**Background**
We supply machine builders, who fit small ball valves, dampers and flaps to packaging, dosing and process machines. They need a small single-acting pneumatic rotary actuator. Air turns the valve a quarter turn, and a spring turns it back when the air fails. The maker is a pneumatics works with machining, assembly and leak testing. Its regular suppliers cover castings, forgings, mouldings, pressings, springs, heat treatment and coating.

**Goals**
- Torque at 5.5 bar: 2.3 N·m at the start and 1.8 N·m at the finish, in both directions.
- Stroke 90°, each end adjustable by at least 1° either way, in 0.3 s or less.
- Return clockwise, seen from above with the valve underneath.
- 500,000 strokes.
- A fitter can take off the return unit without freeing stored energy.
- 5,000 a year, at a factory cost under €40.

**Constraints**
- Within 85 × 80 × 95 mm (height last, shaft ends included) and 0.65 kg.
- Supply up to 7 bar, through an outside 3/2 valve. Ports are G1/8 to ISO 228, with full thread for the 8 mm studs of ISO 1179.
- −20 to +80 °C, with splashes of water and oil.
- Valve side: a 4.8 mm drive square at least 6 mm long, on at least 12 mm of projecting shaft. Four M4 threads, 6 mm deep, on a 19 mm circle.
- Existing plate brackets use four more M4 holes. From the shaft they lie at (−5.4, ±28) and (−40.7, ±18.1) mm.
- Top side, for a position indicator: a 4.8 mm square and three M3 threads on a 16 mm circle.

## Design

**1. What the spring leaves for the air**

The spring is weakest at the end of its own stroke, where it must still give 1.8 N·m plus friction. The air is weakest at the end of its stroke, against the fully wound spring.

I estimate the greased seals' drag on the return as 1.95 N·m times the friction coefficient, plus 0.1 N·m for O-rings and bushes. At 0.12 that is 0.33 N·m, so the resting spring needs at least 2.13 N·m. I choose 2.45, rising to 3.15 when wound. The air must then deliver 3.15 + 1.8 = 4.95 N·m after friction.

**2. A vane instead of a piston and rack**

A rack on a pinion of 7 mm pitch radius needs 4,950 / 7 = 707 N. At 0.55 N/mm² that is a 40 mm bore before friction. It could be made to fit, but it adds a rack, cut teeth, a guide for their side load, and backlash. The cost aim speaks against it.

One vane on the shaft drives directly. The chamber has 35 mm radius and 19 mm height, with a 10 mm tail pocket:
- Torque: 19 × (35² − 10²) / 2 = 10,700 mm³, or about 1.05 N·m a bar after draft.
- At 5.5 bar: 5.8 N·m. I allow 0.7 for friction, which leaves 5.1.
- A 30 mm radius would give only 4.2 N·m before friction.

**3. Keeping the shaft out of the pressure**

The vane passes the shaft and ends in a short tail. Each face carries a closed polyurethane lip, so the shaft lies between the two seals and needs no pressure seal of its own. A stainless expander with 36 fingers spreads each lip, and a 1.5 mm plate clamps it. Both faces use the same three pieces, which saves tools.

At 7 bar the vane takes 0.7 × 45 × 19 ≈ 600 N. Two PTFE-lined bushes share it at 300 / (6.3 × 6.35) = 7.5 MPa. Acetal washers take the end load.

Vane and shaft are one piece of 420 stainless, metal injection moulded. Milling from bar would turn most of a 61 mm long, 42 mm wide blank into chips. Pockets from the edges even out the sections and leave the sealing faces unbroken. The piece is hardened for the stroke count, and its journals are ground.

**4. A case split through the chamber**

Two zinc die castings meet at mid-height, so each half of the chamber draws straight out of its die. At 5,000 a year this saves milling two deep sectors, which serves the cost aim. Zinc is heavy, so the foot is cored from below to 1.5 mm ribs. Stoved epoxy protects the outside.

The pressure parts the halves with about 0.7 × π/4 × 35² = 670 N, shared by five M3 screws. Their heads sink into the underside, so a bracket lies flat. Two dowels align the halves, and liquid gasket seals them.

Both ports open into a cast bay at their end of the chamber. A stroke in 0.3 s moves 16.5 / 0.3 = 55 cm³/s. Even a 2 mm passage carries that at 18 m/s.

Each return stroke draws 16.5 cm³ of air in through the other port, and an open port would take in splashes with it. A bought G1/8 breather therefore sits there. Its cap sheds the splashes, and the air passes a ring of sintered bronze under the cap.

**5. Stops that also set the stroke**

An M3 set screw in each side wall meets the vane's clamp plate squarely, 28 mm from the axis. It holds 2,450 / 28 = 87 N at rest. At 7 bar it holds (7,350 − 3,150) / 28 = 150 N. The screw has 4.5 mm of engaged thread, and a polyamide patch locks and seals it. There is no air cushion; only the seal's web under the plate softens the blow.

**6. A flat spring, because height is short**

A round-wire torsion spring of the same rate and stress needs 3.1 mm wire and about 2 m of it. In this drum that makes 14 coils, 44 mm tall, and the actuator would grow to about 114 mm.

A spiral of 14 × 1.1 mm strip, with 715 mm active, is 14 mm tall:
- Rate: E·I / L = 206,000 × 1.55 / 715 = 0.45 N·m a radian.
- Wound 310° at rest: about 2.45 N·m. After a further 90°: 3.15 N·m.
- Stress: 6M / (b·t²) = 870 to 1,120 MPa.

That stress calls for hardened strip with round edges, overwound once to 550° to preset it.

**7. A spring unit that stays wound**

The resting spring holds about ½ × 2.45 × 5.4 = 6.6 J. An open spring under a cover would release it at the fitter's hands.

Instead, the outer end hooks round a steel shoe welded into a keeper plate. The inner end hooks into the arbor. Two dogs on the arbor swing in the plate's window and meet its teeth 3.5° past the stroke. Cover, spring, arbor and plate therefore lift off as one closed cartridge.

The arbor's 4.9 mm socket sits on the vane's 4.8 mm square. This play lets the arbor lead by about 1.4°, so the dogs touch about 2° past rest. That is enough for the adjustment asked for, and it lets the plate take the spring before the vane reaches its pad at 3°.

A valve that sticks at full stroke keeps the dogs about 90° from the teeth, and the cover would turn that far as it came free. For this case a locking plate, not in the model yet, is to lie in the box, 24 mm across and 4 mm thick:
- Its 4.9 mm square fits the arbor's top. A recess underneath, 8.5 mm wide and 1.2 mm deep, clears the arbor's shoulder.
- Three M3 × 8 screws with washers hold it to the cover's top threads, through 3.4 mm slots on the 16 mm circle. The plate fits the square in four ways and the threads repeat every 120°, so steps of 30° are left to bridge. Slots that let it turn 35° serve any angle of the stroke.
- At 0.9 N·m each screw clamps with about 1,500 N. Even at a friction of 0.1 the plate holds 3 × 1,500 × 0.1 × 8 = 3,600 N·mm, against 3,150 from the fully wound spring. If it slips, the ends of the slots stop it.

**8. How the pieces are made**

- Zinc die casting, then machined seats, faces and threads: both case halves, spring base, spring cover.
- Metal injection moulding: vane.
- Moulding: polyurethane seals, acetal arbor bushes.
- Stamping: expanders, side plates, keeper plate.
- Bending: clock spring from annealed strip, hardened afterwards; shoe from flat bar.
- Turning, broaching and milling: arbor in C45, zinc plated.
- Die cutting: nitrile gasket.
- Laser cutting, then milling the recess: steel locking plate for the box.
- Bought: shaft bushes, thrust washers, dowels, O-rings, breather, screws, nuts and washers.

There are no cables. One air line goes to the port on the +y side, and the other port breathes.

**9. Assembly and service**

1. Press bushes and dowels into the case halves.
2. Bolt seals, expanders and plates to the vane, with sealant in the bolt holes.
3. Grease the chamber, lower the vane in between its thrust washers, and close the case.
4. Fit an O-ring and a bush to both the spring base and the cover. Screw the base to the neck and lay on the gasket.
5. Hook the spring over the shoe and into the arbor. Wind it in a guarded winder and lower the dogs into the window.
6. Slide on the cover, clamp the shoe with the anchor screw, and bolt the cartridge down.
7. Fit the stop screws and set 90°. Screw in the breather with thread locker, which also seals its thread.
8. Test for leaks, torque and full return.

For service, vent the air and see that the valve has returned. Back off the rest stop until the keeper plate holds the spring; if the valve has stuck, take off any indicator and fit the locking plate instead. Turn the plate anticlockwise until it bears on the arbor's square, and tighten its screws to 0.9 N·m. Then undo four rim screws and lift the cartridge off. A locking plate stays on until the cartridge is bolted down again. For that, set the vane to the angle it had at removal, because the squares also mate a quarter turn off, where the spring would be overwound and the dogs would block the stroke. Then raise the air slowly until the arbor's square stirs in the plate; at full stroke, without the valve's load, this takes about (3.15 + 0.7) / 1.05 = 3.7 bar. Now the vane carries the spring: take off the plate, keep hands clear and vent the air.

**10. Check against the brief**

- Torque: to be tested. Estimates are 2.65 to 1.95 N·m under air and 2.8 to 2.1 N·m under spring. The end of the air stroke has only 0.15 N·m in hand and rests on the friction allowance. At a friction of 0.25 the spring still ends with 1.85 N·m, but the air loses at least 0.13 × 1.95 = 0.25 N·m more and ends with 1.7 at most: a miss. The chamber must then grow taller, which gives about 0.3 N·m a millimetre.
- Stroke and adjustment: met (1° asked); 90°, with about 2° outward at rest, 3° at the other end, and the screws turning inward for the rest.
- 0.3 s: to be tested. The outside valve needs a small seat, about 1.2 mm, because a fast unloaded stroke hits the stops hard. That blow and the venting time have to be worked out, and the buyer asked whether his valves have this seat.
- Clockwise return: met; air at the +y port turns the vane anticlockwise from above.
- 500,000 strokes: to be tested; spring and lips are the doubtful parts. The spring's stress must first be set against its strip's fatigue strength.
- Removal without freed energy: open; met only if the valve has returned and the rest stop is backed off first, or if the locking plate is fitted; otherwise the cover turns a few degrees as it comes free, or about 90° from full stroke. A guard must block the rim screws until the spring is held, or the buyer say whether a procedure will do.
- Size: met, 76 × 72 × 84 mm within 85 × 80 × 95.
- Mass: to be weighed; estimated at 0.5 to 0.6 kg.
- 7 bar: to be tested for leaks; the bush and stop loads above are worked at 7 bar.
- −20 to +80 °C and splashes: to be tested. Cold grease adds drag. At +80 °C zinc creeps, so the clamp load left in the case screws needs a sum. The breather's cap sheds splashes, but water or oil that creeps into the bronze ring could still be drawn in on the return stroke; there a hose must lead the port to a dry place.
- Interfaces: met, with 13.7 mm of projecting shaft (12 asked) and a 6.5 mm square (6 asked), M4 threads 6 mm deep on the 19 mm circle, the four bracket holes in place, G1/8 tapped 9.9 mm deep for 8 mm studs, and on top a 4.8 mm square and three M3 on 16 mm.
- 5,000 a year under €40: not costed; suppliers' quotes are needed. Die casting, the moulded vane and the shared seal pieces serve it.

design.py (build123d, millimetres) builds the pieces and their assembly, and ends with product, the parts list, where each made piece names the folder of its shop programs. Its other words: bodies: what moves as one, the first standing still; joins: how the copies of a body hold; joints: a tree, each at 0 in the pose drawn; flexible: thin and springy; stops: copies that meet at the end of a range; springs: their two ends; order: each copy with the way it comes from, and how far; show: about six seconds of the product at work; stands: false if it is held, hung or bolted down; mounted: what a wall, door or bench holds; yearly: how many are made in a year; spec: the ratings, loads, sizes and flows of such a product; drives: what moves each axis; tools: tool points with their payload. Part 1 of 2:

FILE: design.py
"""Spring-return quarter-turn vane actuator: 2.3 to 1.8 N m at 5.5 bar, returning clockwise."""

import math
from functools import cache

from build123d import *


# Heights count from the joint of the two case halves. The sector lies about -x.
DRAFT = 1.0  # outside faces of the castings
CORE_DRAFT = 2.0  # faces that shrink onto the die
BLEND = 0.5
LEAD_IN, END_PLAY = 0.3, 0.1
DRILL_POINT = 118
REAM_STOCK, REAM_RUNOUT = 0.15, 0.5  # what a reamer takes, and how far its drill goes past it
PITCH = {2.5: 0.45, 3: 0.5, 4: 0.7}
CLEARANCE = {2.5: 2.7, 3: 3.4, 4: 4.5}

# Shaft
TRAVEL = 90
SHAFT_D = 6.3
SQUARE = 4.8  # drive square, across flats
SQUARE_LENGTH = 6.5
JOINT_HEIGHT = 32.0  # over the lower shaft tip
VANE_TOP = 29.0
ARBOR_TOP, ARBOR_SQUARE_LENGTH = 51.8, 7.3

# Vane case, outside
ARC_R = 37.7
SIDE_ANGLE = 35
BOSS_CIRCLE_R, BOSS_ANGLE = 39.3, 55
LOWER_BOSS_R, UPPER_BOSS_R, BOSS_TOP = 3.4, 3.7, 11.9
BACK_X, BACK_CORNER_R = 14.2, 5.0
BACK_SCREW_X, BACK_SCREW_EDGE = 10.0, 3.7
DOWEL_CIRCLE_R, DOWEL_ANGLE, DOWEL_BOSS_R, DOWEL_BOSS_TOP = 38.0, 44, 2.6, 4.0
ROOF, SHOULDER_R = 12.2, 3.0
NECK_TOP, NECK_R, NECK_LOBE_R = 20.0, 10.6, 4.0
RIB_W, RIB_TOP, RIB_END = 2.4, 16.0, 32.0
BOTTOM = -18.3
FOOT_T, FOOT_R, FOOT_X, FOOT_Y, FOOT_CORNER_R = 8.0, 50.5, -45.8, 35.5, 10.0
EAR_X, EAR_Y, EAR_R = -5.4, 28.0, 4.5
WEB_T, WEB_ANGLE = 2.0, 78
FOOT_HOLE_R, FOOT_HOLE_ANGLE = 44.5, 24
POCKET_DEPTH, POCKET_WALL, POCKET_CORNER, POCKET_DRAFT = 6.6, 1.5, 1.0, 2.5

# Mounting faces of the vane case: 4 x M4, 6 deep or more, on a 19 circle
MOUNT_R, MOUNT_D, MOUNT_THREAD, NECK_THREAD = 9.5, 4, 6.0, 7.9
NECK_CORE_R, NECK_CORE_D, NECK_CORE_DEPTH = 8.1, 2.4, 6.8  # cored between the holes
PILOT_D, PILOT_H, PILOT_PLAY = 12.0, 2.2, 0.06  # centres the spring base
NECK_DOWEL_R, NECK_DOWEL_HOLE = 8.4, 2.6  # clocks it

# Air ports: G1/8 to ISO 228, with full thread for the 8 long stud of ISO 1179
PORT_D, PORT_PITCH, PORT_CORE = 9.728, 0.907, 8.8
PORT_ANGLE, PORT_FACE, PORT_OFFSET, PORT_Z = 30, 22.8, 6.3, 9.0
PORT_BOSS_R, PORT_BOSS_END, PORT_DOME_R = 7.4, 6.5, 6.0
PORT_STUD, PORT_TAP_LEAD, PORT_DEPTH = 8.0, 1.9, 11.3

# End stops: each screw stands square to the vane, in a pad of the wall that gives it 4.5 of thread
STOP_D, STOP_LENGTH, STOP_ALONG, STOP_Z = 3, 6, 25.5, 4.6

# Chamber: 16.5 cm3 in a quarter turn, 1.05 N m a bar before friction
CHAMBER_R, TAIL_R, CHAMBER_HALF = 35.0, 10.0, 9.5
CHAMBER_CORNER, TAIL_CORNER, CHAMBER_DRAFT = 3.0, 1.5, 1.5
OVERTRAVEL = 3.0  # at each end, with the stops backed off, until the vane meets their pads
THROAT, THROAT_END = 6.2, 11.0  # the horns of the tail pocket
BAY_OUT, BAY_ALONG, BAY_CORNER = 11.8, 3.0, 1.0  # the bay behind each horn, into which a port opens
RISER_OUT, RISER_ALONG, RISER_LENGTH, RISER_W, RISER_TOP = 12.2, 8.0, 6.0, 2.4, 13.0  # cores the port's boss
SIDE_WALL, STOP_PAD, STOP_RAMP = 2.8, 6.0, 1.2

# Case fastenings and shaft bushes
CASE_SCREW_D, CASE_SCREW_LENGTH, CASE_SCREW_SEAT, CASE_THREAD, CASE_COUNTERBORE = 3, 20, -13.5, 7.5, 5.8
DOWEL_D, DOWEL_LENGTH, DOWEL_PROUD, DOWEL_FIT, DOWEL_PLAY = 2.5, 6, 1.8, 0.02, 0.03
BUSH_BORE, BUSH_SEAT, BUSH_LENGTH, BUSH_FIT = 6.35, 7.9375, 6.35, 0.05  # wrapped bush, 1/4 x 5/16 x 1/4 inch, oversize until pressed in
SHAFT_HOLE, BUSH_LEAD, BUSH_SUNK = 6.6, 0.8, 0.1
THRUST_BORE, THRUST_D, THRUST_T = 6.5, 9.5, 0.8  # acetal washer for a 1/4 inch shaft
THRUST_SEAT, THRUST_SUNK = 9.7, 0.7  # inside the track of the lips

# Vane and its seal stack
VANE_HALF, VANE_WEB, VANE_CORE_W = 3.2, 2.0, 3.2
VANE_CORES = ((-8.4, 5.0), (-14.6, 5.0), (-24.8, 4.0), (-30.7, 3.0))  # middle and length; a rib stands behind the stop
HUB_PLAY, HUB_D = 0.1, 9.4  # to each thrust washer
VANE_BOLTS, VANE_BOLT_D, VANE_BOLT_LENGTH = (-2.0, -20.0), 2.5, 14
COLLAR_D, COLLAR_H = 4.6, 0.8  # limits the squeeze of the seal's web
SEAL_DEPTH, SEAL_SQUEEZE, SEAL_BEAD = 2.2, 0.15, 1.0
LIP_T, LIP_FLARE, LIP_PRELOAD = 0.7, 20, 0.25
EXPANDER_T, FINGER_R, FINGER_ANGLE, FINGER_LENGTH = 0.07, 1.0, 50, 0.8  # 1 N a finger
FINGER_GAP, FINGER_ROOT, FINGER_PRELOAD, FINGERS = 0.6, 2.0, 0.05, (13, 5)
PLATE_T, PLATE_INSET, PLATE_CORNER = 1.5, 3.4, 1.5

# Spring housing
FLANGE_R, LUG_R, LUGS = 30.0, 3.0, 4
BASE_R, BASE_HUB_R, BASE_RIM_Z, BASE_CORNER = 26.1, 13.5, 22.0, 0.8
BASE_FLANGE_Z, BASE_TOP = 23.9, 27.4
GASKET_T, GASKET_GAP, SPACER_R = 0.5, 0.4, 2.3
COVER_FLANGE_TOP, COVER_R, COVER_TOP, COVER_CORNER = 30.8, 25.2, 42.1, 3.5
BASE_WALL, BASE_HUB_T, COVER_WALL = 1.4, 1.2, 1.4
DRUM_RIB_W, RIB_DRAFT, BASE_RIBS = 1.5, 4, (10.8, 20.5)
GROOVE_R, GROOVE_W, GROOVE_ANGLE = 27.4, 2.0, 68
DRUM_BORE_R, DRUM_STOCK = 23.6, 0.2
REGISTER_R, REGISTER_DRAFT, SPIGOT_PLAY = 24.9, 3, 0.15
PAD_R, PAD_TOP, PAD_BOSS_R = 10.8, 43.8, 3.1
PAD_HOLES, PAD_CIRCLE_R, PAD_HOLE_D, PAD_THREAD = 3, 8.0, 3, 3.8
RIM_SCREW_D, RIM_SCREW_LENGTH = 2.5, 10
NUT_STOP_W, NUT_STOP_H, NUT_PLAY = 3.6, 1.5, 0.05
ANCHOR_D, ANCHOR_FACE, ANCHOR_Z, ANCHOR_SUNK = 4, 31.0, 30.8, 0.2
ANCHOR_LENGTH, ANCHOR_HOLE = 16, 4.2
ANCHOR_BOSS_R, ANCHOR_BLEND, ANCHOR_DIP, ANCHOR_DIP_X = 3.7, 1.2, 1.0, 27.8
MODULE_SCREW_LENGTH = 8

# Clock spring: 715 of free strip give 0.45 N m a radian, so 2.45 N m (870 MPa) at rest and 3.15 N m (1120 MPa, preset) at full stroke.
# Fingers and lips drag 1.95 N m x their friction, O-rings and bushes 0.1 N m. Greased, at 0.12, the spring ends its stroke
# with 2.1 N m, and still with 1.85 at 0.25. Air at 5.5 bar gives 5.1 N m after friction, and ends its stroke with 1.95.
REST_TORQUE = 2450  # N mm
STRIP_W, STRIP_T, SPRING_FLOAT = 14.0, 1.1, 0.3
COILS, CLOSE_PITCH, OPEN_PITCH = 8, 1.42, 2.0  # on the shoe's side and on the far side
WALL_GAP = 0.3  # the last turn is so much smaller than the drum
HOOK_R, HOOK_LEG = 1.65, 1.8  # inner hook
TAIL_LEG, TAIL_PLAY = 2.5, 0.2  # outer hook, round the shoe's end
EYE_ANGLE, SHOE_ANGLE, SHOE_T, SHOE_W = 225, 50, 3.0, 15.0  # the shoe clamps the outer end to the drum

# Keeper plate: it carries the shoe, closes the cover, and holds the wound spring by two dogs of the arbor
KEEPER_Z, KEEPER_T, KEEPER_PLAY, NOTCH_RELIEF = 23.5, 0.8, 0.2, 0.6
CATCH_ANGLE, WINDOW_R, TOOTH_R, TOOTH_CORNER = 3.5, 7.4, 5.1, 0.4  # the dogs meet its teeth so far past the stroke
DOG_W, DOG_H, DOG_PROUD, DOG_HUB_R, DOG_ROOT = 4.0, 1.4, 0.4, 4.6, 1.3

# Arbor and its bearings
ARBOR_D, JOURNAL_D, JOURNAL_PLAY, SLEEVE_BORE = 14.0, 8.0, 0.05, 8.2
SLOT_W, SLOT_FLOOR, SLOT_RELIEF, SLOT_FLARE, FLARE_LENGTH = 1.5, 4.0, 0.7, 0.5, 2.0
SOCKET, SOCKET_CORNER, SOCKET_PILOT, SOCKET_MOUTH, CHIP_ROOM = 4.9, 0.5, 5.0, 6.6, 1.5
GLAND_D, GLAND_W, CORD = 9.55, 1.2, 1.0  # for an O-ring 8 x 1, squeezed 20%
SLEEVE_LENGTH, SLEEVE_FIT, BUSH_FLANGE_D, BUSH_FLANGE_T = 2.2, 0.09, 11.0, 0.8
ARBOR_HOLE, ARBOR_FLOAT, BASE_BOSS_R, COVER_BOSS_R = 8.4, 0.35, 5.6, 7.4

# Standard parts
CAP_HEAD = {2.5: (4.5, 2.5, 2.0), 3: (5.5, 3.0, 2.5)}  # ISO 4762: across, high, key
BUTTON_HEAD = {2.5: (4.7, 1.4, 1.5), 4: (7.6, 2.2, 2.5)}  # ISO 7380: across, high, key
SET_SCREW_SOCKET = {3: (1.5, 2.0), 4: (2.0, 2.5)}  # ISO 4026: key, deep
NUT = {2.5: (5.0, 2.0), 4: (7.0, 3.2)}  # ISO 4032: across flats, high
WASHER = {2.5: (2.7, 5.0, 0.5), 4: (4.3, 9.0, 0.8)}  # ISO 7092 and ISO 7089: bore, across, thick
POINT = 0.12  # chamfer of a screw's tip, in diameters
BREATHER_STUD, BREATHER_BORE, BREATHER_HEX, BREATHER_HEX_H = 6.0, 5.0, 13.0, 4.0
BREATHER_CAP_Z, BREATHER_H = 6.5, 8.5  # between hexagon and cap lies the sintered ring


def sin(degrees):
    return math.sin(math.radians(degrees))


def cos(degrees):
    return math.cos(math.radians(degrees))


def tan(degrees):
    return math.tan(math.radians(degrees))


def polar(radius, angle):
    return (radius * cos(angle), radius * sin(angle))


def beside(angle, out, along, side=-1):
    """The point so far along a ray that leaves the axis at this angle to the sector's middle, and so far outside it."""
    return (out * sin(angle) - along * cos(angle), side * (out * cos(angle) + along * sin(angle)))


def wall_plane(angle, out, along, z, side):
    """An upright plane through that point, facing out of the case."""
    return Plane((*beside(angle, out, along, side), z), x_dir=(*beside(angle, 0, side, side), 0), z_dir=(*beside(angle, 1, 0, side), 0))


def facing_down(z):
    return Plane((0, 0, z), x_dir=(1, 0, 0), z_dir=(0, 0, -1))


# Sizes that follow
SIDES = (-1, 1)
SIDE_OUT = BOSS_CIRCLE_R * sin(BOSS_ANGLE - SIDE_ANGLE) + LOWER_BOSS_R
BOSS_ALONG = BOSS_CIRCLE_R * cos(BOSS_ANGLE - SIDE_ANGLE)
FOOT_TOP = BOTTOM + FOOT_T
BACK_SCREW_Y = (SIDE_OUT - BACK_SCREW_EDGE - BACK_SCREW_X * sin(SIDE_ANGLE)) / cos(SIDE_ANGLE)
ARC_SCREWS = [polar(BOSS_CIRCLE_R, 180 + k * BOSS_ANGLE) for k in (-1, 0, 1)]
CASE_SCREWS = ARC_SCREWS + [(BACK_SCREW_X, side * BACK_SCREW_Y) for side in SIDES]
DOWELS = [polar(DOWEL_CIRCLE_R, 180 + side * DOWEL_ANGLE) for side in SIDES]
MOUNT_HOLES = [polar(MOUNT_R, 90 * k) for k in range(4)]
NECK_CORES = [polar(NECK_CORE_R, 90 * k + 45) for k in range(4)]
NECK_DOWEL = polar(NECK_DOWEL_R, 45)  # in the place of the first core
FOOT_HOLES = [(EAR_X, side * EAR_Y) for side in SIDES] + [polar(FOOT_HOLE_R, 180 + side * FOOT_HOLE_ANGLE) for side in SIDES]
PORTS = [wall_plane(PORT_ANGLE, PORT_FACE, PORT_OFFSET, PORT_Z, side) for side in SIDES]
PORT_THREAD = PORT_STUD + PORT_TAP_LEAD
LIP_OFFSET = VANE_HALF + SEAL_DEPTH
LIP_TIP = -math.sqrt((CHAMBER_R + LIP_PRELOAD) ** 2 - LIP_OFFSET**2)
LIP_TAIL = math.sqrt((TAIL_R + LIP_PRELOAD) ** 2 - LIP_OFFSET**2)
LIP_HALF = CHAMBER_HALF + LIP_PRELOAD
PADDLE_X, PADDLE_HALF = (LIP_TIP + LIP_TAIL) / 2, (LIP_TAIL - LIP_TIP - CHAMBER_HALF * tan(CHAMBER_DRAFT)) / 2
HEEL_INSET = SEAL_DEPTH * tan(LIP_FLARE)
FINGER_REACH = (FINGER_R + EXPANDER_T) * sin(FINGER_ANGLE) + FINGER_LENGTH * cos(FINGER_ANGLE)
FINGER_RISE = (FINGER_R + EXPANDER_T) * (1 - cos(FINGER_ANGLE)) + FINGER_LENGTH * sin(FINGER_ANGLE)
EXPANDER_INSET = LIP_T + (SEAL_DEPTH - COLLAR_H - FINGER_RISE) * tan(LIP_FLARE) - FINGER_PRELOAD + FINGER_REACH
STACK_HALF = VANE_HALF + COLLAR_H + EXPANDER_T + PLATE_T
STOP_SKEW = TRAVEL / 2 - SIDE_ANGLE
STOP_R = STOP_ALONG * cos(STOP_SKEW) + SIDE_OUT * sin(STOP_SKEW)
STOP_MOUTH = SIDE_OUT * cos(STOP_SKEW) - STOP_ALONG * sin(STOP_SKEW)
STOP_HOLES = [wall_plane(TRAVEL / 2, STOP_MOUTH, STOP_R, STOP_Z, side) for side in SIDES]
STOP_WALL = STOP_MOUTH - STACK_HALF - STOP_R * tan(OVERTRAVEL)
THRUST_FLOOR = CHAMBER_HALF + THRUST_SUNK
HUB_END = THRUST_FLOOR - THRUST_T - HUB_PLAY
BUSH_DEPTH = BUSH_LENGTH + BUSH_SUNK
LUG_ANGLES = [360 / LUGS * (k + 0.5) for k in range(LUGS)]
RIM_SCREWS = [polar(FLANGE_R, angle) for angle in LUG_ANGLES]
PAD_POINTS = [polar(PAD_CIRCLE_R, 360 / PAD_HOLES * k) for k in range(PAD_HOLES)]
COVER_Z = BASE_TOP + GASKET_GAP
BASE_FLOOR = NECK_TOP + BASE_HUB_T
SPRING_Z = KEEPER_Z + KEEPER_T
SPRING_TOP = SPRING_Z + STRIP_W
SPIGOT_END = KEEPER_Z + END_PLAY
DOG_Z = KEEPER_Z - DOG_PROUD
ANCHOR = Plane((-ANCHOR_FACE, 0, ANCHOR_Z), x_dir=(0, 1, 0), z_dir=(-1, 0, 0))
BASE_SEAT = DOG_Z - END_PLAY / 2 - BUSH_FLANGE_T
COVER_SEAT = SPRING_TOP + ARBOR_FLOAT + BUSH_FLANGE_T
COVER_RIB_Z = SPRING_TOP + SPRING_FLOAT
GLAND_DEPTH = SLEEVE_LENGTH + GLAND_W
ARBOR_BOTTOM = NECK_TOP - PILOT_H + END_PLAY
MOUTH_DEPTH = VANE_TOP - SQUARE_LENGTH + LEAD_IN - ARBOR_BOTTOM
SOCKET_DEPTH = MOUTH_DEPTH + SQUARE_LENGTH
JOURNAL_TOP = PAD_TOP + BLEND
INNER_COIL_R = (ARBOR_D + STRIP_T) / 2
OUTER_COIL_R = DRUM_BORE_R - STRIP_T / 2
SHOE_R = DRUM_BORE_R - STRIP_T - SHOE_T / 2
HOOK_X = INNER_COIL_R - HOOK_R
SLOT_Y = HOOK_R - STRIP_T / 2
TAIL_HOOK_R = (SHOE_T + STRIP_T + TAIL_PLAY) / 2
LOW = (Align.CENTER, Align.CENTER, Align.MIN)


def near(shapes, points):
    """Of these vertices or edges, the one nearest to each point."""
    return [shapes.sort_by_distance(Vector(*p))[0] for p in points]


def level(edges, z):
    """The edges that lie flat at this height."""
    return edges.filter_by(lambda e: all(abs(e.position_at(k).Z - z) < 1e-4 for k in (0, 0.3, 1)))


def corners(sketch):
    """The vertices at which a sketch's outline has a kink."""
    def kinked(v):
        ways = [e.tangent_at(k) for e in sketch.edges() for k in (0, 1) if (e.position_at(k) - Vector(v)).length < 1e-4]
        return abs(ways[0].dot(ways[1])) < 0.999
    return sketch.vertices().filter_by(kinked)


def softened(outline, radius):
    """The outline with its inside corners rounded; with a negative radius, its outside corners."""
    with BuildSketch() as sketch:
        for face in outline.faces():
            add(offset(offset(face, radius, mode=Mode.PRIVATE), -radius, mode=Mode.PRIVATE))
    return sketch.sketch


def seam(part, above):
    """The edges over that height along which the last feature met the part."""
    return part.edges(Select.NEW).filter_by(lambda e: e.center().Z > above + 0.01)


def drafted(outline, start, end, angle=DRAFT, edge=0.0):
    """The outline, lying at height start, extruded to height end and narrowing on the way; its far edge is rounded."""
    way = (0, 0, math.copysign(1, end - start))
    solids = []
    for face in outline.faces():
        with BuildPart() as prism:
            extrude(Pos(0, 0, start) * face, abs(end - start), dir=way)
            draft(prism.faces().filter_by(lambda f: abs(f.normal_at().Z) < 1e-6), Plane((0, 0, start), z_dir=way), angle)
            if edge:
                fillet(level(prism.edges(), end), edge)
        solids += prism.solids()
    return solids


def discs(points, radius):
    with BuildSketch() as sketch:
        with Locations([Location((x, y), math.degrees(math.atan2(-y, -x))) for x, y in points]):
            Circle(radius)
    return sketch.sketch


def turned(*profile, rounds=()):
    """A solid of revolution through points (r, z); rounds: (r, z, radius) of the corners that are rounded."""
    with BuildPart() as solid:
        with BuildSketch(Plane.XZ) as section:
            Polygon(*profile)
            for r, z, radius in rounds:
                fillet(near(section.vertices(), [(r, z)]), radius)
        revolve(axis=Axis.Z)
    return solid.part


def bore(d, depth, then=None, point=False):
    """A hole down from z = 0 with its lead-in. then: (d, depth) of a smaller hole under it. point: it ends in the drill's cone."""
    steps = [(d / 2, -depth)] + ([(then[0] / 2, -depth), (then[0] / 2, -then[1])] if then else [])
    r, z = steps[-1]
    return turned((0, 0), (d / 2 + LEAD_IN, 0), (d / 2, -LEAD_IN), *steps, (0, z - point * r / tan(DRILL_POINT / 2)))


def reamed(d, depth):
    return bore(d, depth, (d - REAM_STOCK, depth + REAM_RUNOUT))


def bush_seat(through):
    """The thrust washer's recess in the chamber's floor at z = 0, with the bush's seat and the shaft hole under it"""
    mouth = BUSH_SEAT / 2 + LEAD_IN + THRUST_SUNK  # one cone leads into both
    with BuildPart() as seat:
        add(turned((0, 0), (mouth, 0), (THRUST_SEAT / 2, THRUST_SEAT / 2 - mouth), (THRUST_SEAT / 2, -THRUST_SUNK), (0, -THRUST_SUNK)))
        with Locations((0, 0, -THRUST_SUNK)):
            add(bore(BUSH_SEAT, BUSH_DEPTH, (SHAFT_HOLE, through)))
    return seat.part


def tap_depth(d, thread):
    """How deep the tap drill goes for this length of thread."""
    return round(thread + 1.5 * PITCH[d] + 0.05, 1)


def tapped(d, thread, point=False):
    return bore(d, thread, (d - PITCH[d], tap_depth(d, thread)), point)


# ---------------------------------------------------------------- vane case

def sector_outline():
    """The case's wall at the joint, without its bosses."""
    back_y = (SIDE_OUT - BACK_X * sin(SIDE_ANGLE)) / cos(SIDE_ANGLE)
    end = BOSS_ALONG - 1
    inside = math.sqrt(ARC_R**2 - end**2)
    with BuildSketch() as sector:
        with BuildLine():
            Polyline(beside(SIDE_ANGLE, inside, end, 1), beside(SIDE_ANGLE, SIDE_OUT, end, 1), (BACK_X, back_y),
                     (BACK_X, -back_y), beside(SIDE_ANGLE, SIDE_OUT, end), beside(SIDE_ANGLE, inside, end))
            ThreePointArc(beside(SIDE_ANGLE, inside, end), (-ARC_R, 0), beside(SIDE_ANGLE, inside, end, 1))
        make_face()
        fillet(sector.vertices().group_by(Axis.X)[-1], BACK_CORNER_R)
    return sector.sketch


def lower_wall_outline():
    """The sector with its screw and dowel bosses; the side walls run into the corner bosses."""
    with BuildSketch() as wall:
        add(sector_outline())
        for side in SIDES:
            with Locations(beside(SIDE_ANGLE, SIDE_OUT - LOWER_BOSS_R / 2, BOSS_ALONG - LOWER_BOSS_R / 2, side)):
                Rectangle(LOWER_BOSS_R, LOWER_BOSS_R, rotation=-side * SIDE_ANGLE)
        add(discs(ARC_SCREWS, LOWER_BOSS_R))
        add(discs(DOWELS, DOWEL_BOSS_R))
    return softened(wall.sketch, 1)


def foot_outline(inset=0.0):
    with BuildSketch() as foot:
        Circle(FOOT_R - inset)
        with Locations((FOOT_X + inset, 0)):
            Rectangle(ARC_SCREWS[0][0] - FOOT_X - inset, 2 * (FOOT_Y - inset), align=(Align.MIN, Align.CENTER), mode=Mode.INTERSECT)
        fillet(near(foot.vertices(), [(-FOOT_Y, side * FOOT_Y) for side in SIDES]), FOOT_CORNER_R - inset)
    return foot.sketch


def neck_outline():
    """The pad round the four mounting holes."""
    with BuildSketch() as neck:
        Circle(NECK_R)
        add(discs(MOUNT_HOLES, NECK_LOBE_R))
        fillet(corners(neck), 2)
    return neck.sketch


def pocket_outline():
    """What is cored out of the underside, between rim, ribs, bosses and mounting pad"""
    with BuildSketch() as pockets:
        add(foot_outline(POCKET_WALL))
        Polygon(*[beside(SIDE_ANGLE, SIDE_OUT - POCKET_WALL, along, side) for along, side in ((0, -1), (0, 1), (BOSS_CIRCLE_R, 1), (BOSS_CIRCLE_R, -1))])
        add(neck_outline(), mode=Mode.SUBTRACT)
        add(discs(CASE_SCREWS, CASE_COUNTERBORE / 2 + POCKET_WALL), mode=Mode.SUBTRACT)
        add(discs(FOOT_HOLES[2:], MOUNT_D / 2 + POCKET_WALL + LEAD_IN), mode=Mode.SUBTRACT)
        with PolarLocations(FOOT_R / 2, 2, 180 - FOOT_HOLE_ANGLE, 4 * FOOT_HOLE_ANGLE):
            Rectangle(FOOT_R, POCKET_WALL, mode=Mode.SUBTRACT)
        Rectangle(2 * FOOT_R, POCKET_WALL, mode=Mode.SUBTRACT)
    return softened(Sketch(pockets.faces().filter_by(lambda f: f.area > POCKET_DEPTH**2)), -POCKET_CORNER)


@cache
def chamber():
    """The upper half of the room that the vane sweeps, with the round pocket for its tail and the ports' bays"""
    lean = CHAMBER_HALF * tan(CHAMBER_DRAFT)
    end, wall, pad = TRAVEL / 2 + OVERTRAVEL, SIDE_OUT - SIDE_WALL, STACK_HALF + (LIP_HALF - PLATE_INSET) * tan(CHAMBER_DRAFT)
    pad_middle, foot = STOP_R + STACK_HALF * sin(OVERTRAVEL), STOP_PAD / 2 + STOP_RAMP
    flank = [(end, THROAT, 0), (end, THROAT, THROAT_END), (SIDE_ANGLE, BAY_OUT, BAY_ALONG), (SIDE_ANGLE, wall, BAY_ALONG),
             (SIDE_ANGLE, wall, STOP_ALONG - foot), (end, pad, pad_middle - STOP_PAD / 2),
             (end, pad, pad_middle + STOP_PAD / 2), (SIDE_ANGLE, wall, STOP_ALONG + foot + STOP_RAMP / 2), (SIDE_ANGLE, wall, FOOT_R)]
    with BuildSketch() as wedge:
        Polygon(*[beside(*p, -1) for p in flank], (-FOOT_R, 0), *[beside(*p, 1) for p in flank[::-1]])
        fillet(near(wedge.vertices(), [beside(*p, side) for p in flank[1:-1] for side in SIDES]), BAY_CORNER)

    def sweep_of(radius, corner):
        return turned((0, 0), (radius, 0), (radius - lean, CHAMBER_HALF), (0, CHAMBER_HALF), rounds=[(radius, CHAMBER_HALF, corner)])

    with BuildPart() as room:
        add(drafted(wedge.sketch, 0, CHAMBER_HALF, CHAMBER_DRAFT))
        chamfer(level(room.edges(), CHAMBER_HALF), LEAD_IN)
        add(sweep_of(CHAMBER_R, CHAMBER_CORNER), mode=Mode.INTERSECT)
        add(sweep_of(TAIL_R, TAIL_CORNER), rotation=(0, 0, 180))
    return room.part


@cache
def lower_case_casting():
    boss, ear, out = Vector(*ARC_SCREWS[2]), Vector(EAR_X, -EAR_Y), Vector(*polar(1, -WEB_ANGLE))
    with BuildSketch() as ears:
        SlotCenterPoint(ear - Vector(*beside(SIDE_ANGLE, EAR_R / 2, 0)), ear, 2 * EAR_R)
        mirror(about=Plane.XZ)
    with BuildSketch() as webs:
        Polygon(boss, boss + out * (LOWER_BOSS_R + 0.1), ear + out * (EAR_R - 0.2), ear - out * EAR_R)
        mirror(about=Plane.XZ)
    with BuildPart() as case:
        add(drafted(lower_wall_outline(), 0, BOTTOM, -DRAFT))
        add(drafted(ears.sketch, BOTTOM, FOOT_TOP, edge=0.6))
        fillet(seam(case, BOTTOM), 0.4)
        add(drafted(foot_outline(), BOTTOM, FOOT_TOP, edge=BLEND))
        fillet(seam(case, BOTTOM), BLEND)
        add(drafted(webs.sketch, BOTTOM, BOTTOM + WEB_T, edge=0.4))
        add(drafted(pocket_outline(), BOTTOM, BOTTOM + POCKET_DEPTH, POCKET_DRAFT, BLEND), mode=Mode.SUBTRACT)
        add(drafted(discs(NECK_CORES, NECK_CORE_D / 2), BOTTOM, BOTTOM + NECK_CORE_DEPTH, CORE_DRAFT, BLEND), mode=Mode.SUBTRACT)
        add(chamber(), rotation=(180, 0, 0), mode=Mode.SUBTRACT)
    return case.part


def make_lower_case():
    with BuildPart() as case:
        add(lower_case_casting())
        with Locations((0, 0, -CHAMBER_HALF)):
            add(bush_seat(-BOTTOM), mode=Mode.SUBTRACT)
        with Locations(DOWELS):
            add(reamed(DOWEL_D - DOWEL_FIT, DOWEL_LENGTH - DOWEL_PROUD), mode=Mode.SUBTRACT)
        with Locations(facing_down(BOTTOM)):
            with Locations(CASE_SCREWS):
                Hole(CASE_COUNTERBORE / 2, CASE_SCREW_SEAT - BOTTOM)
                Hole(CLEARANCE[CASE_SCREW_D] / 2)
            with Locations(MOUNT_HOLES):
                add(tapped(MOUNT_D, MOUNT_THREAD), mode=Mode.SUBTRACT)
            with Locations(FOOT_HOLES):  # M4 through
                add(bore(MOUNT_D, FOOT_T + BLEND), mode=Mode.SUBTRACT)
    return case.part


def port_boss(side):
    x, y = polar(PORT_BOSS_R, DRAFT)
    foot = x + (PORT_Z + y) * tan(DRAFT)
    face = wall_plane(PORT_ANGLE, PORT_FACE, PORT_OFFSET, 0, side)
    with BuildPart() as boss:
        with BuildSketch(face):
            with BuildLine():
                Polyline((-x, PORT_Z + y), (-foot, 0), (foot, 0), (x, PORT_Z + y))
                ThreePointArc((x, PORT_Z + y), (0, PORT_Z + PORT_BOSS_R), (-x, PORT_Z + y))
            make_face()
        extrude(amount=PORT_BOSS_END - PORT_FACE)
        for end, radius in ((0, PORT_DOME_R), (-1, BLEND)):
            fillet(boss.faces().sort_by(Axis((0, 0, 0), face.z_dir))[end].edges().filter_by(lambda e: e.center().Z > 1), radius)
    return boss.part


def roof_rib():
    """The rib that falls from the neck toward the middle boss."""
    with BuildPart() as rib:
        with BuildSketch(Plane.XZ):
            Polygon((-MOUNT_R, ROOF - 1), (-MOUNT_R, RIB_TOP + BLEND), (-RIB_END - 1, ROOF - 0.2), (-RIB_END - 1, ROOF - 1))
        extrude(amount=RIB_W / 2, both=True)
        draft(rib.faces().filter_by(Axis.Y), Plane.XY.offset(ROOF), CORE_DRAFT)
        fillet(rib.edges().sort_by(SortBy.LENGTH)[-2:], RIB_W / 3)
    return rib.part


@cache
def upper_case_casting():
    with BuildSketch() as risers:
        with Locations([Location(beside(SIDE_ANGLE, RISER_OUT, RISER_ALONG, side), -side * SIDE_ANGLE) for side in SIDES]):
            SlotOverall(RISER_LENGTH, RISER_W)
    with BuildPart() as case:
        add(drafted(sector_outline(), 0, ROOF, edge=SHOULDER_R))
        add(drafted(discs(ARC_SCREWS[:2], UPPER_BOSS_R), 0, BOSS_TOP, edge=BLEND))
        fillet(seam(case, 0), 0.8)
        add(drafted(discs(DOWELS[:1], DOWEL_BOSS_R), 0, DOWEL_BOSS_TOP, edge=DOWEL_BOSS_R - BLEND))
        fillet(seam(case, 0), 0.4)
        add(port_boss(1))
        fillet(seam(case, 0), 0.8)
        add(drafted(neck_outline(), NECK_TOP, CHAMBER_HALF, -DRAFT))
        fillet(seam(case, 0), BLEND)
        add(roof_rib())
        fillet(seam(case, 0), 0.4)
        split(bisect_by=Plane.ZX)
        mirror(about=Plane.ZX)
        add(chamber(), mode=Mode.SUBTRACT)
        add(drafted(risers.sketch, CHAMBER_HALF - 1, RISER_TOP, CORE_DRAFT, BLEND), mode=Mode.SUBTRACT)
        add(drafted(discs(NECK_CORES[1:], NECK_CORE_D / 2), NECK_TOP, NECK_TOP - NECK_CORE_DEPTH, CORE_DRAFT, BLEND), mode=Mode.SUBTRACT)
    return case.part


def make_upper_case():
    with BuildPart() as case:
        add(upper_case_casting())
        with Locations(facing_down(CHAMBER_HALF)):
            add(bush_seat(NECK_TOP), mode=Mode.SUBTRACT)
        with Locations(facing_down(0)):
            with Locations(DOWELS):
                add(reamed(DOWEL_D + DOWEL_PLAY, DOWEL_PROUD + LEAD_IN), mode=Mode.SUBTRACT)
            with Locations(CASE_SCREWS):
                add(tapped(CASE_SCREW_D, CASE_THREAD, point=True), mode=Mode.SUBTRACT)
        with Locations((0, 0, NECK_TOP)):
            add(bore(PILOT_D, PILOT_H + 2 * END_PLAY), mode=Mode.SUBTRACT)
            with Locations(MOUNT_HOLES):
                add(tapped(MOUNT_D, NECK_THREAD), mode=Mode.SUBTRACT)
            with Locations(NECK_DOWEL):
                add(reamed(DOWEL_D - DOWEL_FIT, DOWEL_LENGTH - DOWEL_PROUD), mode=Mode.SUBTRACT)
        with Locations(PORTS):
            add(bore(PORT_D, PORT_THREAD, (PORT_CORE, PORT_DEPTH)), mode=Mode.SUBTRACT)
        with Locations(STOP_HOLES):
            CounterSinkHole(STOP_D / 2, STOP_D / 2 + LEAD_IN, STOP_WALL + 1, 90)
    return case.part


# ---------------------------------------------------------------- vane

def paddle_outline(inset=0.0):
    """The edge of the sealing lip, in the plane of the vane, or a line so far inside it. Its ends follow the chamber's draft."""
    tip, tail, half = LIP_TIP + inset, LIP_TAIL - inset, LIP_HALF - inset
    lean = half * tan(CHAMBER_DRAFT)
    with BuildSketch() as paddle:
        Polygon((tip, 0), (tip + lean, -half), (tail - lean, -half), (tail, 0), (tail - lean, half), (tip + lean, half))
        fillet(near(paddle.vertices(), [(tip, side * half) for side in SIDES]), max(CHAMBER_CORNER + LIP_PRELOAD - inset, POCKET_CORNER))
        fillet(near(paddle.vertices(), [(tail, side * half) for side in SIDES]), max(TAIL_CORNER + 2 * LIP_PRELOAD - inset, BLEND))
    return paddle.sketch


def bolt_points():
    return [(x, 0) for x in VANE_BOLTS]


def vane_cores():
    """The pockets in the paddle's upper edge, between the two seals"""
    with BuildSketch() as cores:
        for x, length in VANE_CORES:
            with Locations((x, 0)):
                RectangleRounded(length, VANE_CORE_W, POCKET_CORNER)
    return drafted(cores.sketch, LIP_HALF, VANE_WEB / 2, DRAFT, LEAD_IN)


@cache
def vane_paddle():
    """The paddle with its hub and bolt collars. It is cored from the edges, so that each seal lies on an unbroken face"""
    with BuildSketch() as land:
        Rectangle(HUB_D + 1, 2 * HUB_END)
    with BuildPart() as hub:
        add(drafted(land.sketch, 0, VANE_HALF, DRAFT / 2))
        Cylinder(HUB_D / 2, 2 * LIP_HALF, rotation=(90, 0, 0), mode=Mode.INTERSECT)
    with BuildPart() as half:
        add(drafted(paddle_outline(HEEL_INSET), 0, VANE_HALF, DRAFT / 2))
        add(hub.part)
        add(drafted(discs(bolt_points(), COLLAR_D / 2), VANE_HALF, VANE_HALF + COLLAR_H))
        with Locations(bolt_points()):
            Hole(CLEARANCE[VANE_BOLT_D] / 2)
    with BuildPart() as paddle:
        for side in SIDES:
            add(half.part, rotation=(side * 90, 0, 0))
        for turn in (0, 180):
            add(vane_cores(), rotation=(turn, 0, 0), mode=Mode.SUBTRACT)
    return paddle.part


def square_end(length):
    """A drive square that stands on z = 0; its corners are the shaft's."""
    r = SHAFT_D / 2
    with BuildPart() as end:
        Box(SQUARE, SQUARE, length, align=LOW)
        chamfer(level(end.edges(), length), LEAD_IN)
        add(turned((0, 0), (r, 0), (r, length - LEAD_IN), (r - LEAD_IN, length), (0, length)), mode=Mode.INTERSECT)
    return end.part


def make_vane():
    """Vane and shaft in one piece."""
    with BuildPart() as vane:
        add(vane_paddle())
        for end, plane in ((VANE_TOP, Plane.XY), (JOINT_HEIGHT, facing_down(0))):
            with Locations(plane.offset(HUB_END - 1)):
                Cylinder(SHAFT_D / 2, end - SQUARE_LENGTH - HUB_END + 1, align=LOW)
            with Locations(plane.offset(end - SQUARE_LENGTH)):
                add(square_end(SQUARE_LENGTH))
    return vane.part


def plate_outline(inset=0.0):
    with BuildSketch() as plate:
        with Locations((PADDLE_X, 0)):
            RectangleRounded(2 * (PADDLE_HALF - PLATE_INSET - inset), 2 * (LIP_HALF - PLATE_INSET - inset), PLATE_CORNER - inset)
    return plate.sketch


def make_lip_seal():
    """A shallow polyurethane cup, drawn as moulded: the chamber squeezes its lip, and the plate the beads under its own edge and round the bolts"""
    with BuildSketch() as beads:
        add(plate_outline())
        add(plate_outline(SEAL_BEAD), mode=Mode.SUBTRACT)
        add(discs(bolt_points(), COLLAR_D / 2 + SEAL_BEAD))
        add(discs([(PADDLE_X, 0)], SEAL_BEAD))  # takes the gate
    with BuildPart() as seal:
        add(drafted(paddle_outline(), SEAL_DEPTH, 0, LIP_FLARE))
        add(drafted(paddle_outline(LIP_T), SEAL_DEPTH, COLLAR_H, LIP_FLARE, LEAD_IN), mode=Mode.SUBTRACT)
        extrude(beads.sketch, -SEAL_SQUEEZE)
        with Locations(bolt_points()):
            Hole(COLLAR_D / 2)
    return seal.part


def finger_rows():
    """For each edge of the expander: the middle of its root, the way it faces, the row's length and its fingers."""
    corner = CHAMBER_CORNER + LIP_PRELOAD
    along, across = 2 * (PADDLE_HALF - corner), 2 * (LIP_HALF - corner)
    x, y = PADDLE_HALF - EXPANDER_INSET, LIP_HALF - EXPANDER_INSET
    return [((PADDLE_X + x, 0), 0, across, FINGERS[1]), ((PADDLE_X, y), 90, along, FINGERS[0]),
            ((PADDLE_X - x, 0), 180, across, FINGERS[1]), ((PADDLE_X, -y), 270, along, FINGERS[0])]


def finger_slits(length, count):
    """Where the slits between the fingers of a row lie."""
    pitch = (length + FINGER_GAP) / count
    return [pitch * (k - count / 2) for k in range(1, count)]


def make_expander():
    """Spring fingers that hold the lip against the chamber"""
    centre = Vector(0, FINGER_R + EXPANDER_T)
    out, tip = Vector(*polar(1, FINGER_ANGLE - 90)), Vector(*polar(FINGER_LENGTH, FINGER_ANGLE))
    with BuildSketch() as finger:
        with BuildLine():
            under = CenterArc(centre, FINGER_R + EXPANDER_T, -90, FINGER_ANGLE)
            over = CenterArc(centre, FINGER_R, -90, FINGER_ANGLE)
            Polyline(under @ 1, under @ 1 + tip, over @ 1 + tip, over @ 1)
            Line(under @ 0, over @ 0)
        make_face()
    with BuildPart() as expander:
        with BuildSketch():
            with Locations((PADDLE_X, 0)):
                RectangleRounded(2 * (PADDLE_HALF - EXPANDER_INSET), 2 * (LIP_HALF - EXPANDER_INSET), BLEND)
            add(discs(bolt_points(), CLEARANCE[VANE_BOLT_D] / 2), mode=Mode.SUBTRACT)
        extrude(amount=EXPANDER_T)
        for root, angle, length, count in finger_rows():
            row = Plane((*root, 0), x_dir=(*polar(1, angle), 0), z_dir=(0, 0, 1))
            extrude(Plane(row.origin, x_dir=row.x_dir, z_dir=-row.y_dir) * finger.sketch, length / 2, both=True)
            with BuildSketch(row):
                with Locations([(-FINGER_ROOT, y) for y in finger_slits(length, count)]):
                    SlotOverall(2 * FINGER_REACH + FINGER_ROOT, FINGER_GAP, align=(Align.MIN, Align.CENTER))
            extrude(amount=SEAL_DEPTH, mode=Mode.SUBTRACT)
    return expander.part


def make_side_plate():
    """Clamps seal and expander, and meets the stop screw; the seal's web, on the solid vane behind it, cushions the blow"""
    with BuildPart() as plate:
        with BuildSketch():
            add(plate_outline())
            add(discs(bolt_points(), CLEARANCE[VANE_BOLT_D] / 2), mode=Mode.SUBTRACT)
        extrude(amount=PLATE_T)
    return plate.part


# ---------------------------------------------------------------- spring module

def flange_outline():
    with BuildSketch() as flange:
        Circle(FLANGE_R)
        add(discs(RIM_SCREWS, LUG_R))
        fillet(corners(flange), 1)
    return flange.sketch


def flange_grooves():
    """They core each flange between its lugs, except at the anchor, and leave the gasket two lands"""
    with BuildSketch() as grooves:
        for k in (-1, 0, 1):
            SlotArc(CenterArc((0, 0), GROOVE_R, k * 360 / LUGS - GROOVE_ANGLE / 2, GROOVE_ANGLE, mode=Mode.PRIVATE), GROOVE_W)
    return grooves.sketch


def anchor_dip(top, start):
    """The underside of the anchor boss, which dips through the seam; it begins so far from the axis."""
    with BuildPart() as dip:
        with BuildSketch(Plane.YZ.offset(-ANCHOR_FACE)):
            with BuildLine():
                arc = ThreePointArc((-ANCHOR_BOSS_R, top), (0, top - ANCHOR_DIP), (ANCHOR_BOSS_R, top))
                Line(arc @ 1, arc @ 0)
            make_face()
        extrude(amount=ANCHOR_FACE - start)
    return dip.part


@cache
def spring_base_casting():
    rim = BASE_R - (BASE_FLANGE_Z - BASE_RIM_Z) * tan(CORE_DRAFT)
    floor_rim = BASE_RIM_Z + BASE_WALL - 0.2
    wall = REGISTER_R - (BASE_TOP - floor_rim) * tan(REGISTER_DRAFT)
    pilot = (PILOT_D - PILOT_PLAY) / 2
    with BuildSketch() as ribs:
        with PolarLocations(sum(BASE_RIBS) / 2, LUGS, LUG_ANGLES[0]):
            SlotOverall(BASE_RIBS[1] - BASE_RIBS[0], DRUM_RIB_W + LEAD_IN)
    with BuildSketch() as nut_stops:  # hold the two rim nuts over the vane case, which no socket reaches
        with PolarLocations(FLANGE_R - NUT[RIM_SCREW_D][0] / 2 - NUT_PLAY, 2, LUG_ANGLES[1], 2 * 360 / LUGS):
            RectangleRounded(NUT_STOP_W, NUT_STOP_W, BLEND, align=(Align.MAX, Align.CENTER))
    with BuildPart() as hollow:  # with the bearing boss and the ribs that back the keeper plate
        add(turned((0, BASE_SEAT), (BASE_BOSS_R - 0.1, BASE_SEAT), (BASE_BOSS_R, BASE_FLOOR), (BASE_HUB_R, BASE_FLOOR), (wall, floor_rim),
                   (REGISTER_R, BASE_TOP), (0, BASE_TOP), rounds=[(wall, floor_rim, BLEND)]))
        add(drafted(ribs.sketch, BASE_FLOOR - BLEND, KEEPER_Z - END_PLAY, RIB_DRAFT, LEAD_IN), mode=Mode.SUBTRACT)
        fillet(seam(hollow, NECK_TOP), LEAD_IN)
    with BuildPart() as base:
        add(drafted(flange_outline(), BASE_TOP, BASE_FLANGE_Z, CORE_DRAFT, LEAD_IN))
        add(turned((0, NECK_TOP - PILOT_H), (pilot - LEAD_IN, NECK_TOP - PILOT_H), (pilot, NECK_TOP - PILOT_H + LEAD_IN), (pilot, NECK_TOP),
                   (BASE_HUB_R, NECK_TOP), (rim, BASE_RIM_Z), (BASE_R, BASE_FLANGE_Z), (BASE_R + BLEND, BASE_FLANGE_Z), (BASE_R + BLEND, BASE_FLANGE_Z + 1), (0, BASE_FLANGE_Z + 1),
                   rounds=[(rim, BASE_RIM_Z, BASE_CORNER), (BASE_R, BASE_FLANGE_Z, 0.4)]))
        add(drafted(nut_stops.sketch, BASE_FLANGE_Z, BASE_FLANGE_Z - NUT_STOP_H, CORE_DRAFT, LEAD_IN))
        add(hollow.part, mode=Mode.SUBTRACT)
        add(drafted(flange_grooves(), BASE_TOP, BASE_FLANGE_Z + BASE_WALL, CORE_DRAFT, LEAD_IN), mode=Mode.SUBTRACT)
        add(drafted(discs(RIM_SCREWS, SPACER_R), BASE_TOP, COVER_Z, 10))  # limit the gasket's squeeze
        add(anchor_dip(BASE_TOP, ANCHOR_DIP_X - LEAD_IN), mode=Mode.SUBTRACT)
    return base.part


def make_spring_base():
    with BuildPart() as base:
        add(spring_base_casting())
        with Locations((0, 0, BASE_SEAT)):  # bush seat and O-ring gland
            add(turned((0, 0), (GLAND_D / 2 + 0.2, 0), (GLAND_D / 2, -0.2), (GLAND_D / 2, -GLAND_DEPTH), (0, -GLAND_DEPTH)), mode=Mode.SUBTRACT)
            Hole(ARBOR_HOLE / 2)
        with Locations(MOUNT_HOLES):
            Hole(CLEARANCE[MOUNT_D] / 2, COVER_Z)
        with Locations(facing_down(NECK_TOP) * Pos(NECK_DOWEL[0], -NECK_DOWEL[1])):
            add(bore(NECK_DOWEL_HOLE, DOWEL_PROUD), mode=Mode.SUBTRACT)
        with Locations(RIM_SCREWS):
            Hole(CLEARANCE[RIM_SCREW_D] / 2, COVER_TOP)
    return base.part


@cache
def spring_cover_casting():
    foot_r, top_r = (COVER_R - (z - COVER_FLANGE_TOP) * tan(DRAFT) for z in (COVER_Z, COVER_TOP))
    ceiling, mouth, spigot = COVER_TOP - COVER_WALL, DRUM_BORE_R - DRUM_STOCK, REGISTER_R - SPIGOT_PLAY
    inner = mouth - (ceiling - SPIGOT_END) * tan(CHAMBER_DRAFT)
    lip, lip_r = SPIGOT_END, spigot - (COVER_Z - SPIGOT_END) * tan(REGISTER_DRAFT)
    with BuildPart() as boss:
        with BuildSketch(Plane.YZ.offset(-ANCHOR_FACE)):
            with BuildLine():
                x, y = polar(ANCHOR_BOSS_R, CORE_DRAFT)
                foot = x + (ANCHOR_Z + y - COVER_Z) * tan(CORE_DRAFT)
                Polyline((-x, ANCHOR_Z + y), (-foot, COVER_Z), (foot, COVER_Z), (x, ANCHOR_Z + y))
                ThreePointArc((x, ANCHOR_Z + y), (0, ANCHOR_Z + ANCHOR_BOSS_R), (-x, ANCHOR_Z + y))
            make_face()
        extrude(amount=ANCHOR_FACE - mouth)
    with BuildSketch() as ribs:
        Circle(COVER_BOSS_R)
        add(discs(PAD_POINTS, PAD_BOSS_R))
        with PolarLocations((PAD_CIRCLE_R + COVER_R) / 2, PAD_HOLES):
            Rectangle(COVER_R - PAD_CIRCLE_R, DRUM_RIB_W + LEAD_IN)
    with BuildPart() as hollow:  # with the bearing boss and the ribs that guide the spring
        add(turned((0, lip), (mouth, lip), (inner, ceiling), (0, ceiling), rounds=[(inner, ceiling, COVER_CORNER - COVER_WALL)]))
        add(drafted(softened(ribs.sketch, 1), ceiling + BLEND, COVER_RIB_Z, RIB_DRAFT, LEAD_IN), mode=Mode.SUBTRACT)
        fillet(seam(hollow, lip), 0.4)
        add(drafted(discs([(0, 0)], BUSH_FLANGE_D / 2 + LEAD_IN), SPRING_TOP, COVER_SEAT, 10))
    with BuildPart() as cover:
        add(turned((0, COVER_Z), (foot_r, COVER_Z), (top_r, COVER_TOP), (PAD_R + PAD_TOP - COVER_TOP, COVER_TOP), (PAD_R, PAD_TOP), (0, PAD_TOP),
                   rounds=[(top_r, COVER_TOP, COVER_CORNER), (PAD_R + PAD_TOP - COVER_TOP, COVER_TOP, 1)]))
        add(boss.part)
        fillet(seam(cover, COVER_Z), ANCHOR_BLEND)
        add(drafted(flange_outline(), COVER_Z, COVER_FLANGE_TOP, CORE_DRAFT, LEAD_IN))
        fillet(level(cover.edges(Select.NEW), COVER_FLANGE_TOP), BLEND)
        add(turned((0, lip), (lip_r - LEAD_IN, lip), (lip_r, lip + LEAD_IN), (spigot, COVER_Z), (0, COVER_Z)))
        add(anchor_dip(COVER_Z, ANCHOR_DIP_X))
        add(drafted(flange_grooves(), COVER_Z, COVER_FLANGE_TOP - COVER_WALL, CORE_DRAFT, LEAD_IN), mode=Mode.SUBTRACT)
        add(hollow.part, mode=Mode.SUBTRACT)
    return cover.part


def make_spring_cover():
    with BuildPart() as cover:
        add(spring_cover_casting())
        with Locations(facing_down(COVER_SEAT)):  # bush seat and O-ring gland
            add(bore(GLAND_D, GLAND_DEPTH, (ARBOR_HOLE, PAD_TOP - COVER_SEAT)), mode=Mode.SUBTRACT)
        with Locations([(x, y, PAD_TOP) for x, y in PAD_POINTS]):  # spring face mounting
            add(tapped(PAD_HOLE_D, PAD_THREAD), mode=Mode.SUBTRACT)
        with Locations(RIM_SCREWS):
            Hole(CLEARANCE[RIM_SCREW_D] / 2, COVER_TOP)
        with Locations(facing_down(SPIGOT_END)):  # bored square for the spring's end and the keeper plate
            add(bore(2 * DRUM_BORE_R, COVER_RIB_Z - END_PLAY - SPIGOT_END), mode=Mode.SUBTRACT)
        with Locations(ANCHOR):
            Hole(ANCHOR_HOLE / 2, ANCHOR_FACE - OUTER_COIL_R)
    return cover.part


def gasket_outline():
    with BuildSketch() as gasket:
        Circle(FLANGE_R - 0.1)
        Circle(REGISTER_R, mode=Mode.SUBTRACT)
        add(discs(RIM_SCREWS, SPACER_R + 0.1), mode=Mode.SUBTRACT)
        with Locations((LEAD_IN - ANCHOR_DIP_X, 0)):
            RectangleRounded(2 * ANCHOR_BOSS_R, 2 * (ANCHOR_BOSS_R + LEAD_IN), BLEND, align=(Align.MAX, Align.CENTER), mode=Mode.SUBTRACT)
    return gasket.sketch


def make_gasket():
    with BuildPart() as gasket:
        extrude(gasket_outline(), GASKET_T)
    return gasket.part


def spring_arcs():
    """The strip's middle line, clockwise from hook to hook: (centre, radius, start angle, sweep).
    Half a turn lies on the arbor; then come half turns that stand close under the shoe and open on the far side.
    The last turn keeps off the drum and meets it only at the shoe, so that the wound spring slides into the cover."""
    mouth, end = EYE_ANGLE + SHOE_ANGLE / 2, EYE_ANGLE - SHOE_ANGLE / 2
    arcs = [((HOOK_X, 0), HOOK_R, 90, 90), ((0, 0), INNER_COIL_R, 0, 180)]
    for k in range(2 * COILS - 2):
        close, far = INNER_COIL_R + (k + 1) // 2 * CLOSE_PITCH, OUTER_COIL_R - (COILS - 1 - k // 2) * OPEN_PITCH
        arcs.append((((far - close) / 2, 0), (far + close) / 2, 180 * (k + 1), 180))
    (x, y), room = polar(WALL_GAP, mouth), OUTER_COIL_R - WALL_GAP - close
    shift = (room**2 - WALL_GAP**2) / (2 * (room - x))
    blend = math.degrees(math.atan2(-y, shift - x))
    arcs += [((shift, 0), close + shift, 180, 180 - blend), ((x, y), OUTER_COIL_R - WALL_GAP, blend, 360 + blend - mouth)]
    return arcs + [((0, 0), OUTER_COIL_R, mouth, SHOE_ANGLE), (polar(OUTER_COIL_R - TAIL_HOOK_R, end), TAIL_HOOK_R, end, 180)]

def make_clock_spring():
    """Drawn as it sits at rest, wound to its preload. The first half turn grips the arbor, so that the inner hook only pulls"""
    with BuildPart() as spring:
        with BuildSketch():
            with BuildLine():
                ends = []
                for shift in (-STRIP_T / 2, STRIP_T / 2):
                    leg = Line((HOOK_X - HOOK_LEG, HOOK_R + shift), (HOOK_X, HOOK_R + shift))
                    for centre, r, start, sweep_angle in spring_arcs():
                        arc = CenterArc(centre, r + shift, start, -sweep_angle)
                    tail = PolarLine(arc @ 1, TAIL_LEG, start + 90)
                    ends.append((leg @ 0, tail @ 1))
                for a, b in zip(*ends):
                    Line(a, b)
            make_face()
        extrude(amount=STRIP_W)
        with Locations(Plane((*polar(OUTER_COIL_R, EYE_ANGLE), ANCHOR_Z - SPRING_Z), z_dir=(*polar(1, EYE_ANGLE), 0))):
            Hole(CLEARANCE[ANCHOR_D] / 2, STRIP_T)
    return spring.part


def make_shoe():
    """The spring's outer end hooks round it, and the anchor screw draws both against the drum, so that the whole strip bends evenly"""
    with BuildPart() as shoe:
        with BuildSketch(Plane.XZ.rotated((0, 0, -SHOE_ANGLE / 2))):
            with Locations((SHOE_R, SHOE_W / 2)):
                Rectangle(SHOE_T, SHOE_W)
        revolve(axis=Axis.Z, revolution_arc=SHOE_ANGLE)
        with Locations(Plane((SHOE_R, 0, ANCHOR_Z - KEEPER_Z), z_dir=(1, 0, 0))):
            Hole(ANCHOR_D / 2, SHOE_T)
    return shoe.part


def make_keeper_plate():
    """The shoe is welded into its notch. The arbor's dogs swing clear in its window, and rest on its teeth when the cover is off the base"""
    flank, seat_r = 90 - TRAVEL / 2 - CATCH_ANGLE, SHOE_R - SHOE_T / 2
    apex = Vector(DOG_W / 2 / sin(flank), 0)
    with BuildSketch() as teeth:
        Polygon(apex, apex + Vector(*polar(WINDOW_R, -flank)), apex + Vector(*polar(WINDOW_R, flank)))
        mirror(about=Plane.YZ)
    with BuildSketch() as window:
        Circle(WINDOW_R)
        add(teeth.sketch, mode=Mode.SUBTRACT)
        Circle(TOOTH_R)
        fillet(corners(window), TOOTH_CORNER)
    with BuildSketch() as notch:
        Polygon((0, 0), *[polar(FLANGE_R, side * SHOE_ANGLE / 2) for side in SIDES])
        Circle(seat_r, mode=Mode.SUBTRACT)
        add(discs([polar(seat_r, side * SHOE_ANGLE / 2) for side in SIDES], NOTCH_RELIEF))
    with BuildPart() as keeper:
        with BuildSketch() as blank:
            Circle(DRUM_BORE_R - KEEPER_PLAY)
            add(notch.sketch, mode=Mode.SUBTRACT)
            fillet(corners(blank), TOOTH_CORNER)
            add(window.sketch, mode=Mode.SUBTRACT)
        extrude(amount=KEEPER_T)
    return keeper.part


def arbor_profile():
    """The turned outline (r, z), from the socket end to the tip."""
    journal, body, stub = (JOURNAL_D - JOURNAL_PLAY) / 2, ARBOR_D / 2, SHAFT_D / 2
    low, high = DOG_Z, SPRING_TOP + END_PLAY / 2
    return [(journal - LEAD_IN, ARBOR_BOTTOM), (journal, ARBOR_BOTTOM + BLEND), (journal, low), (body - LEAD_IN, low), (body, low + LEAD_IN),
            (body, high - LEAD_IN), (body - LEAD_IN, high), (journal, high), (journal, JOURNAL_TOP - BLEND), (journal - LEAD_IN, JOURNAL_TOP),
            (stub, JOURNAL_TOP), (stub, ARBOR_TOP - LEAD_IN), (stub - LEAD_IN, ARBOR_TOP)]


def make_arbor():
    root = ARBOR_TOP - ARBOR_SQUARE_LENGTH
    middle, mouth = SLOT_Y + SLOT_W / 2, DOG_Z + DOG_H
    with BuildSketch() as dogs:
        Circle(DOG_HUB_R)
        Rectangle(DOG_W, 2 * ARBOR_D)
        fillet(dogs.vertices().filter_by(lambda v: abs(v.Y) < DOG_HUB_R), DOG_ROOT)
    with BuildPart() as arbor:
        add(turned((0, ARBOR_BOTTOM), *arbor_profile()[:-2], (SHAFT_D / 2, root), (0, root)))
        with Locations((0, 0, root)):
            add(square_end(ARBOR_SQUARE_LENGTH))
        with Locations(facing_down(ARBOR_BOTTOM)):  # socket for the vane's square
            add(turned((0, 0), (SOCKET_MOUTH / 2, 0), (SOCKET_MOUTH / 2, -MOUTH_DEPTH), (0, -MOUTH_DEPTH)), mode=Mode.SUBTRACT)
        with Locations(facing_down(ARBOR_BOTTOM + MOUTH_DEPTH)):
            add(bore(SOCKET_PILOT, SQUARE_LENGTH + CHIP_ROOM, point=True), mode=Mode.SUBTRACT)
        with BuildSketch(Plane.XY.offset(ARBOR_BOTTOM)):
            RectangleRounded(SOCKET, SOCKET, SOCKET_CORNER)
        extrude(amount=SOCKET_DEPTH, mode=Mode.SUBTRACT)
        with BuildSketch(Plane.XY.offset(DOG_Z)):
            Circle(ARBOR_D)
            add(dogs.sketch, mode=Mode.SUBTRACT)
        extrude(amount=DOG_H, mode=Mode.SUBTRACT)
        with BuildSketch(Plane.XY.offset(DOG_Z)):  # slot for the spring's hook
            edge = ARBOR_D / 2 - SLOT_RELIEF
            Polygon((SLOT_FLOOR, SLOT_Y), (edge, SLOT_Y), (edge + SLOT_Y, 0), (edge + SLOT_Y, SLOT_Y + SLOT_W), (SLOT_FLOOR, SLOT_Y + SLOT_W))
        extrude(amount=SPRING_TOP + END_PLAY - DOG_Z, mode=Mode.SUBTRACT)
        with BuildSketch(Plane.YZ.offset(SLOT_FLOOR)):  # its lead-in
            for side in SIDES:
                SlotCenterPoint((middle + side * SLOT_FLARE / 2, mouth + FLARE_LENGTH / 2), (middle + side * SLOT_FLARE, mouth), SLOT_W)
        extrude(amount=ARBOR_D / 2, mode=Mode.SUBTRACT)
    return arbor.part


def make_arbor_bush():
    """Flanged acetal bush: it guides the arbor, takes its end load and keeps the O-ring in"""
    inside, outside, flange = SLEEVE_BORE / 2, (GLAND_D + SLEEVE_FIT) / 2, BUSH_FLANGE_D / 2
    with BuildPart() as bush:
        with BuildSketch(Plane.XZ):
            Polygon((inside, -SLEEVE_LENGTH), (outside - 0.2, -SLEEVE_LENGTH), (outside, LEAD_IN - SLEEVE_LENGTH), (outside, 0), (flange, 0),
                    (flange, BUSH_FLANGE_T), (inside + LEAD_IN, BUSH_FLANGE_T), (inside, BUSH_FLANGE_T - LEAD_IN))
        revolve(axis=Axis.Z)
    return bush.part


# ---------------------------------------------------------------- standard parts

def shank(d, length):
    """The profile of a screw's shank, from its tip up to z = 0."""
    return [(0, -length), (d * (0.5 - POINT), -length), (d / 2, POINT * d - length), (d / 2, 0)]
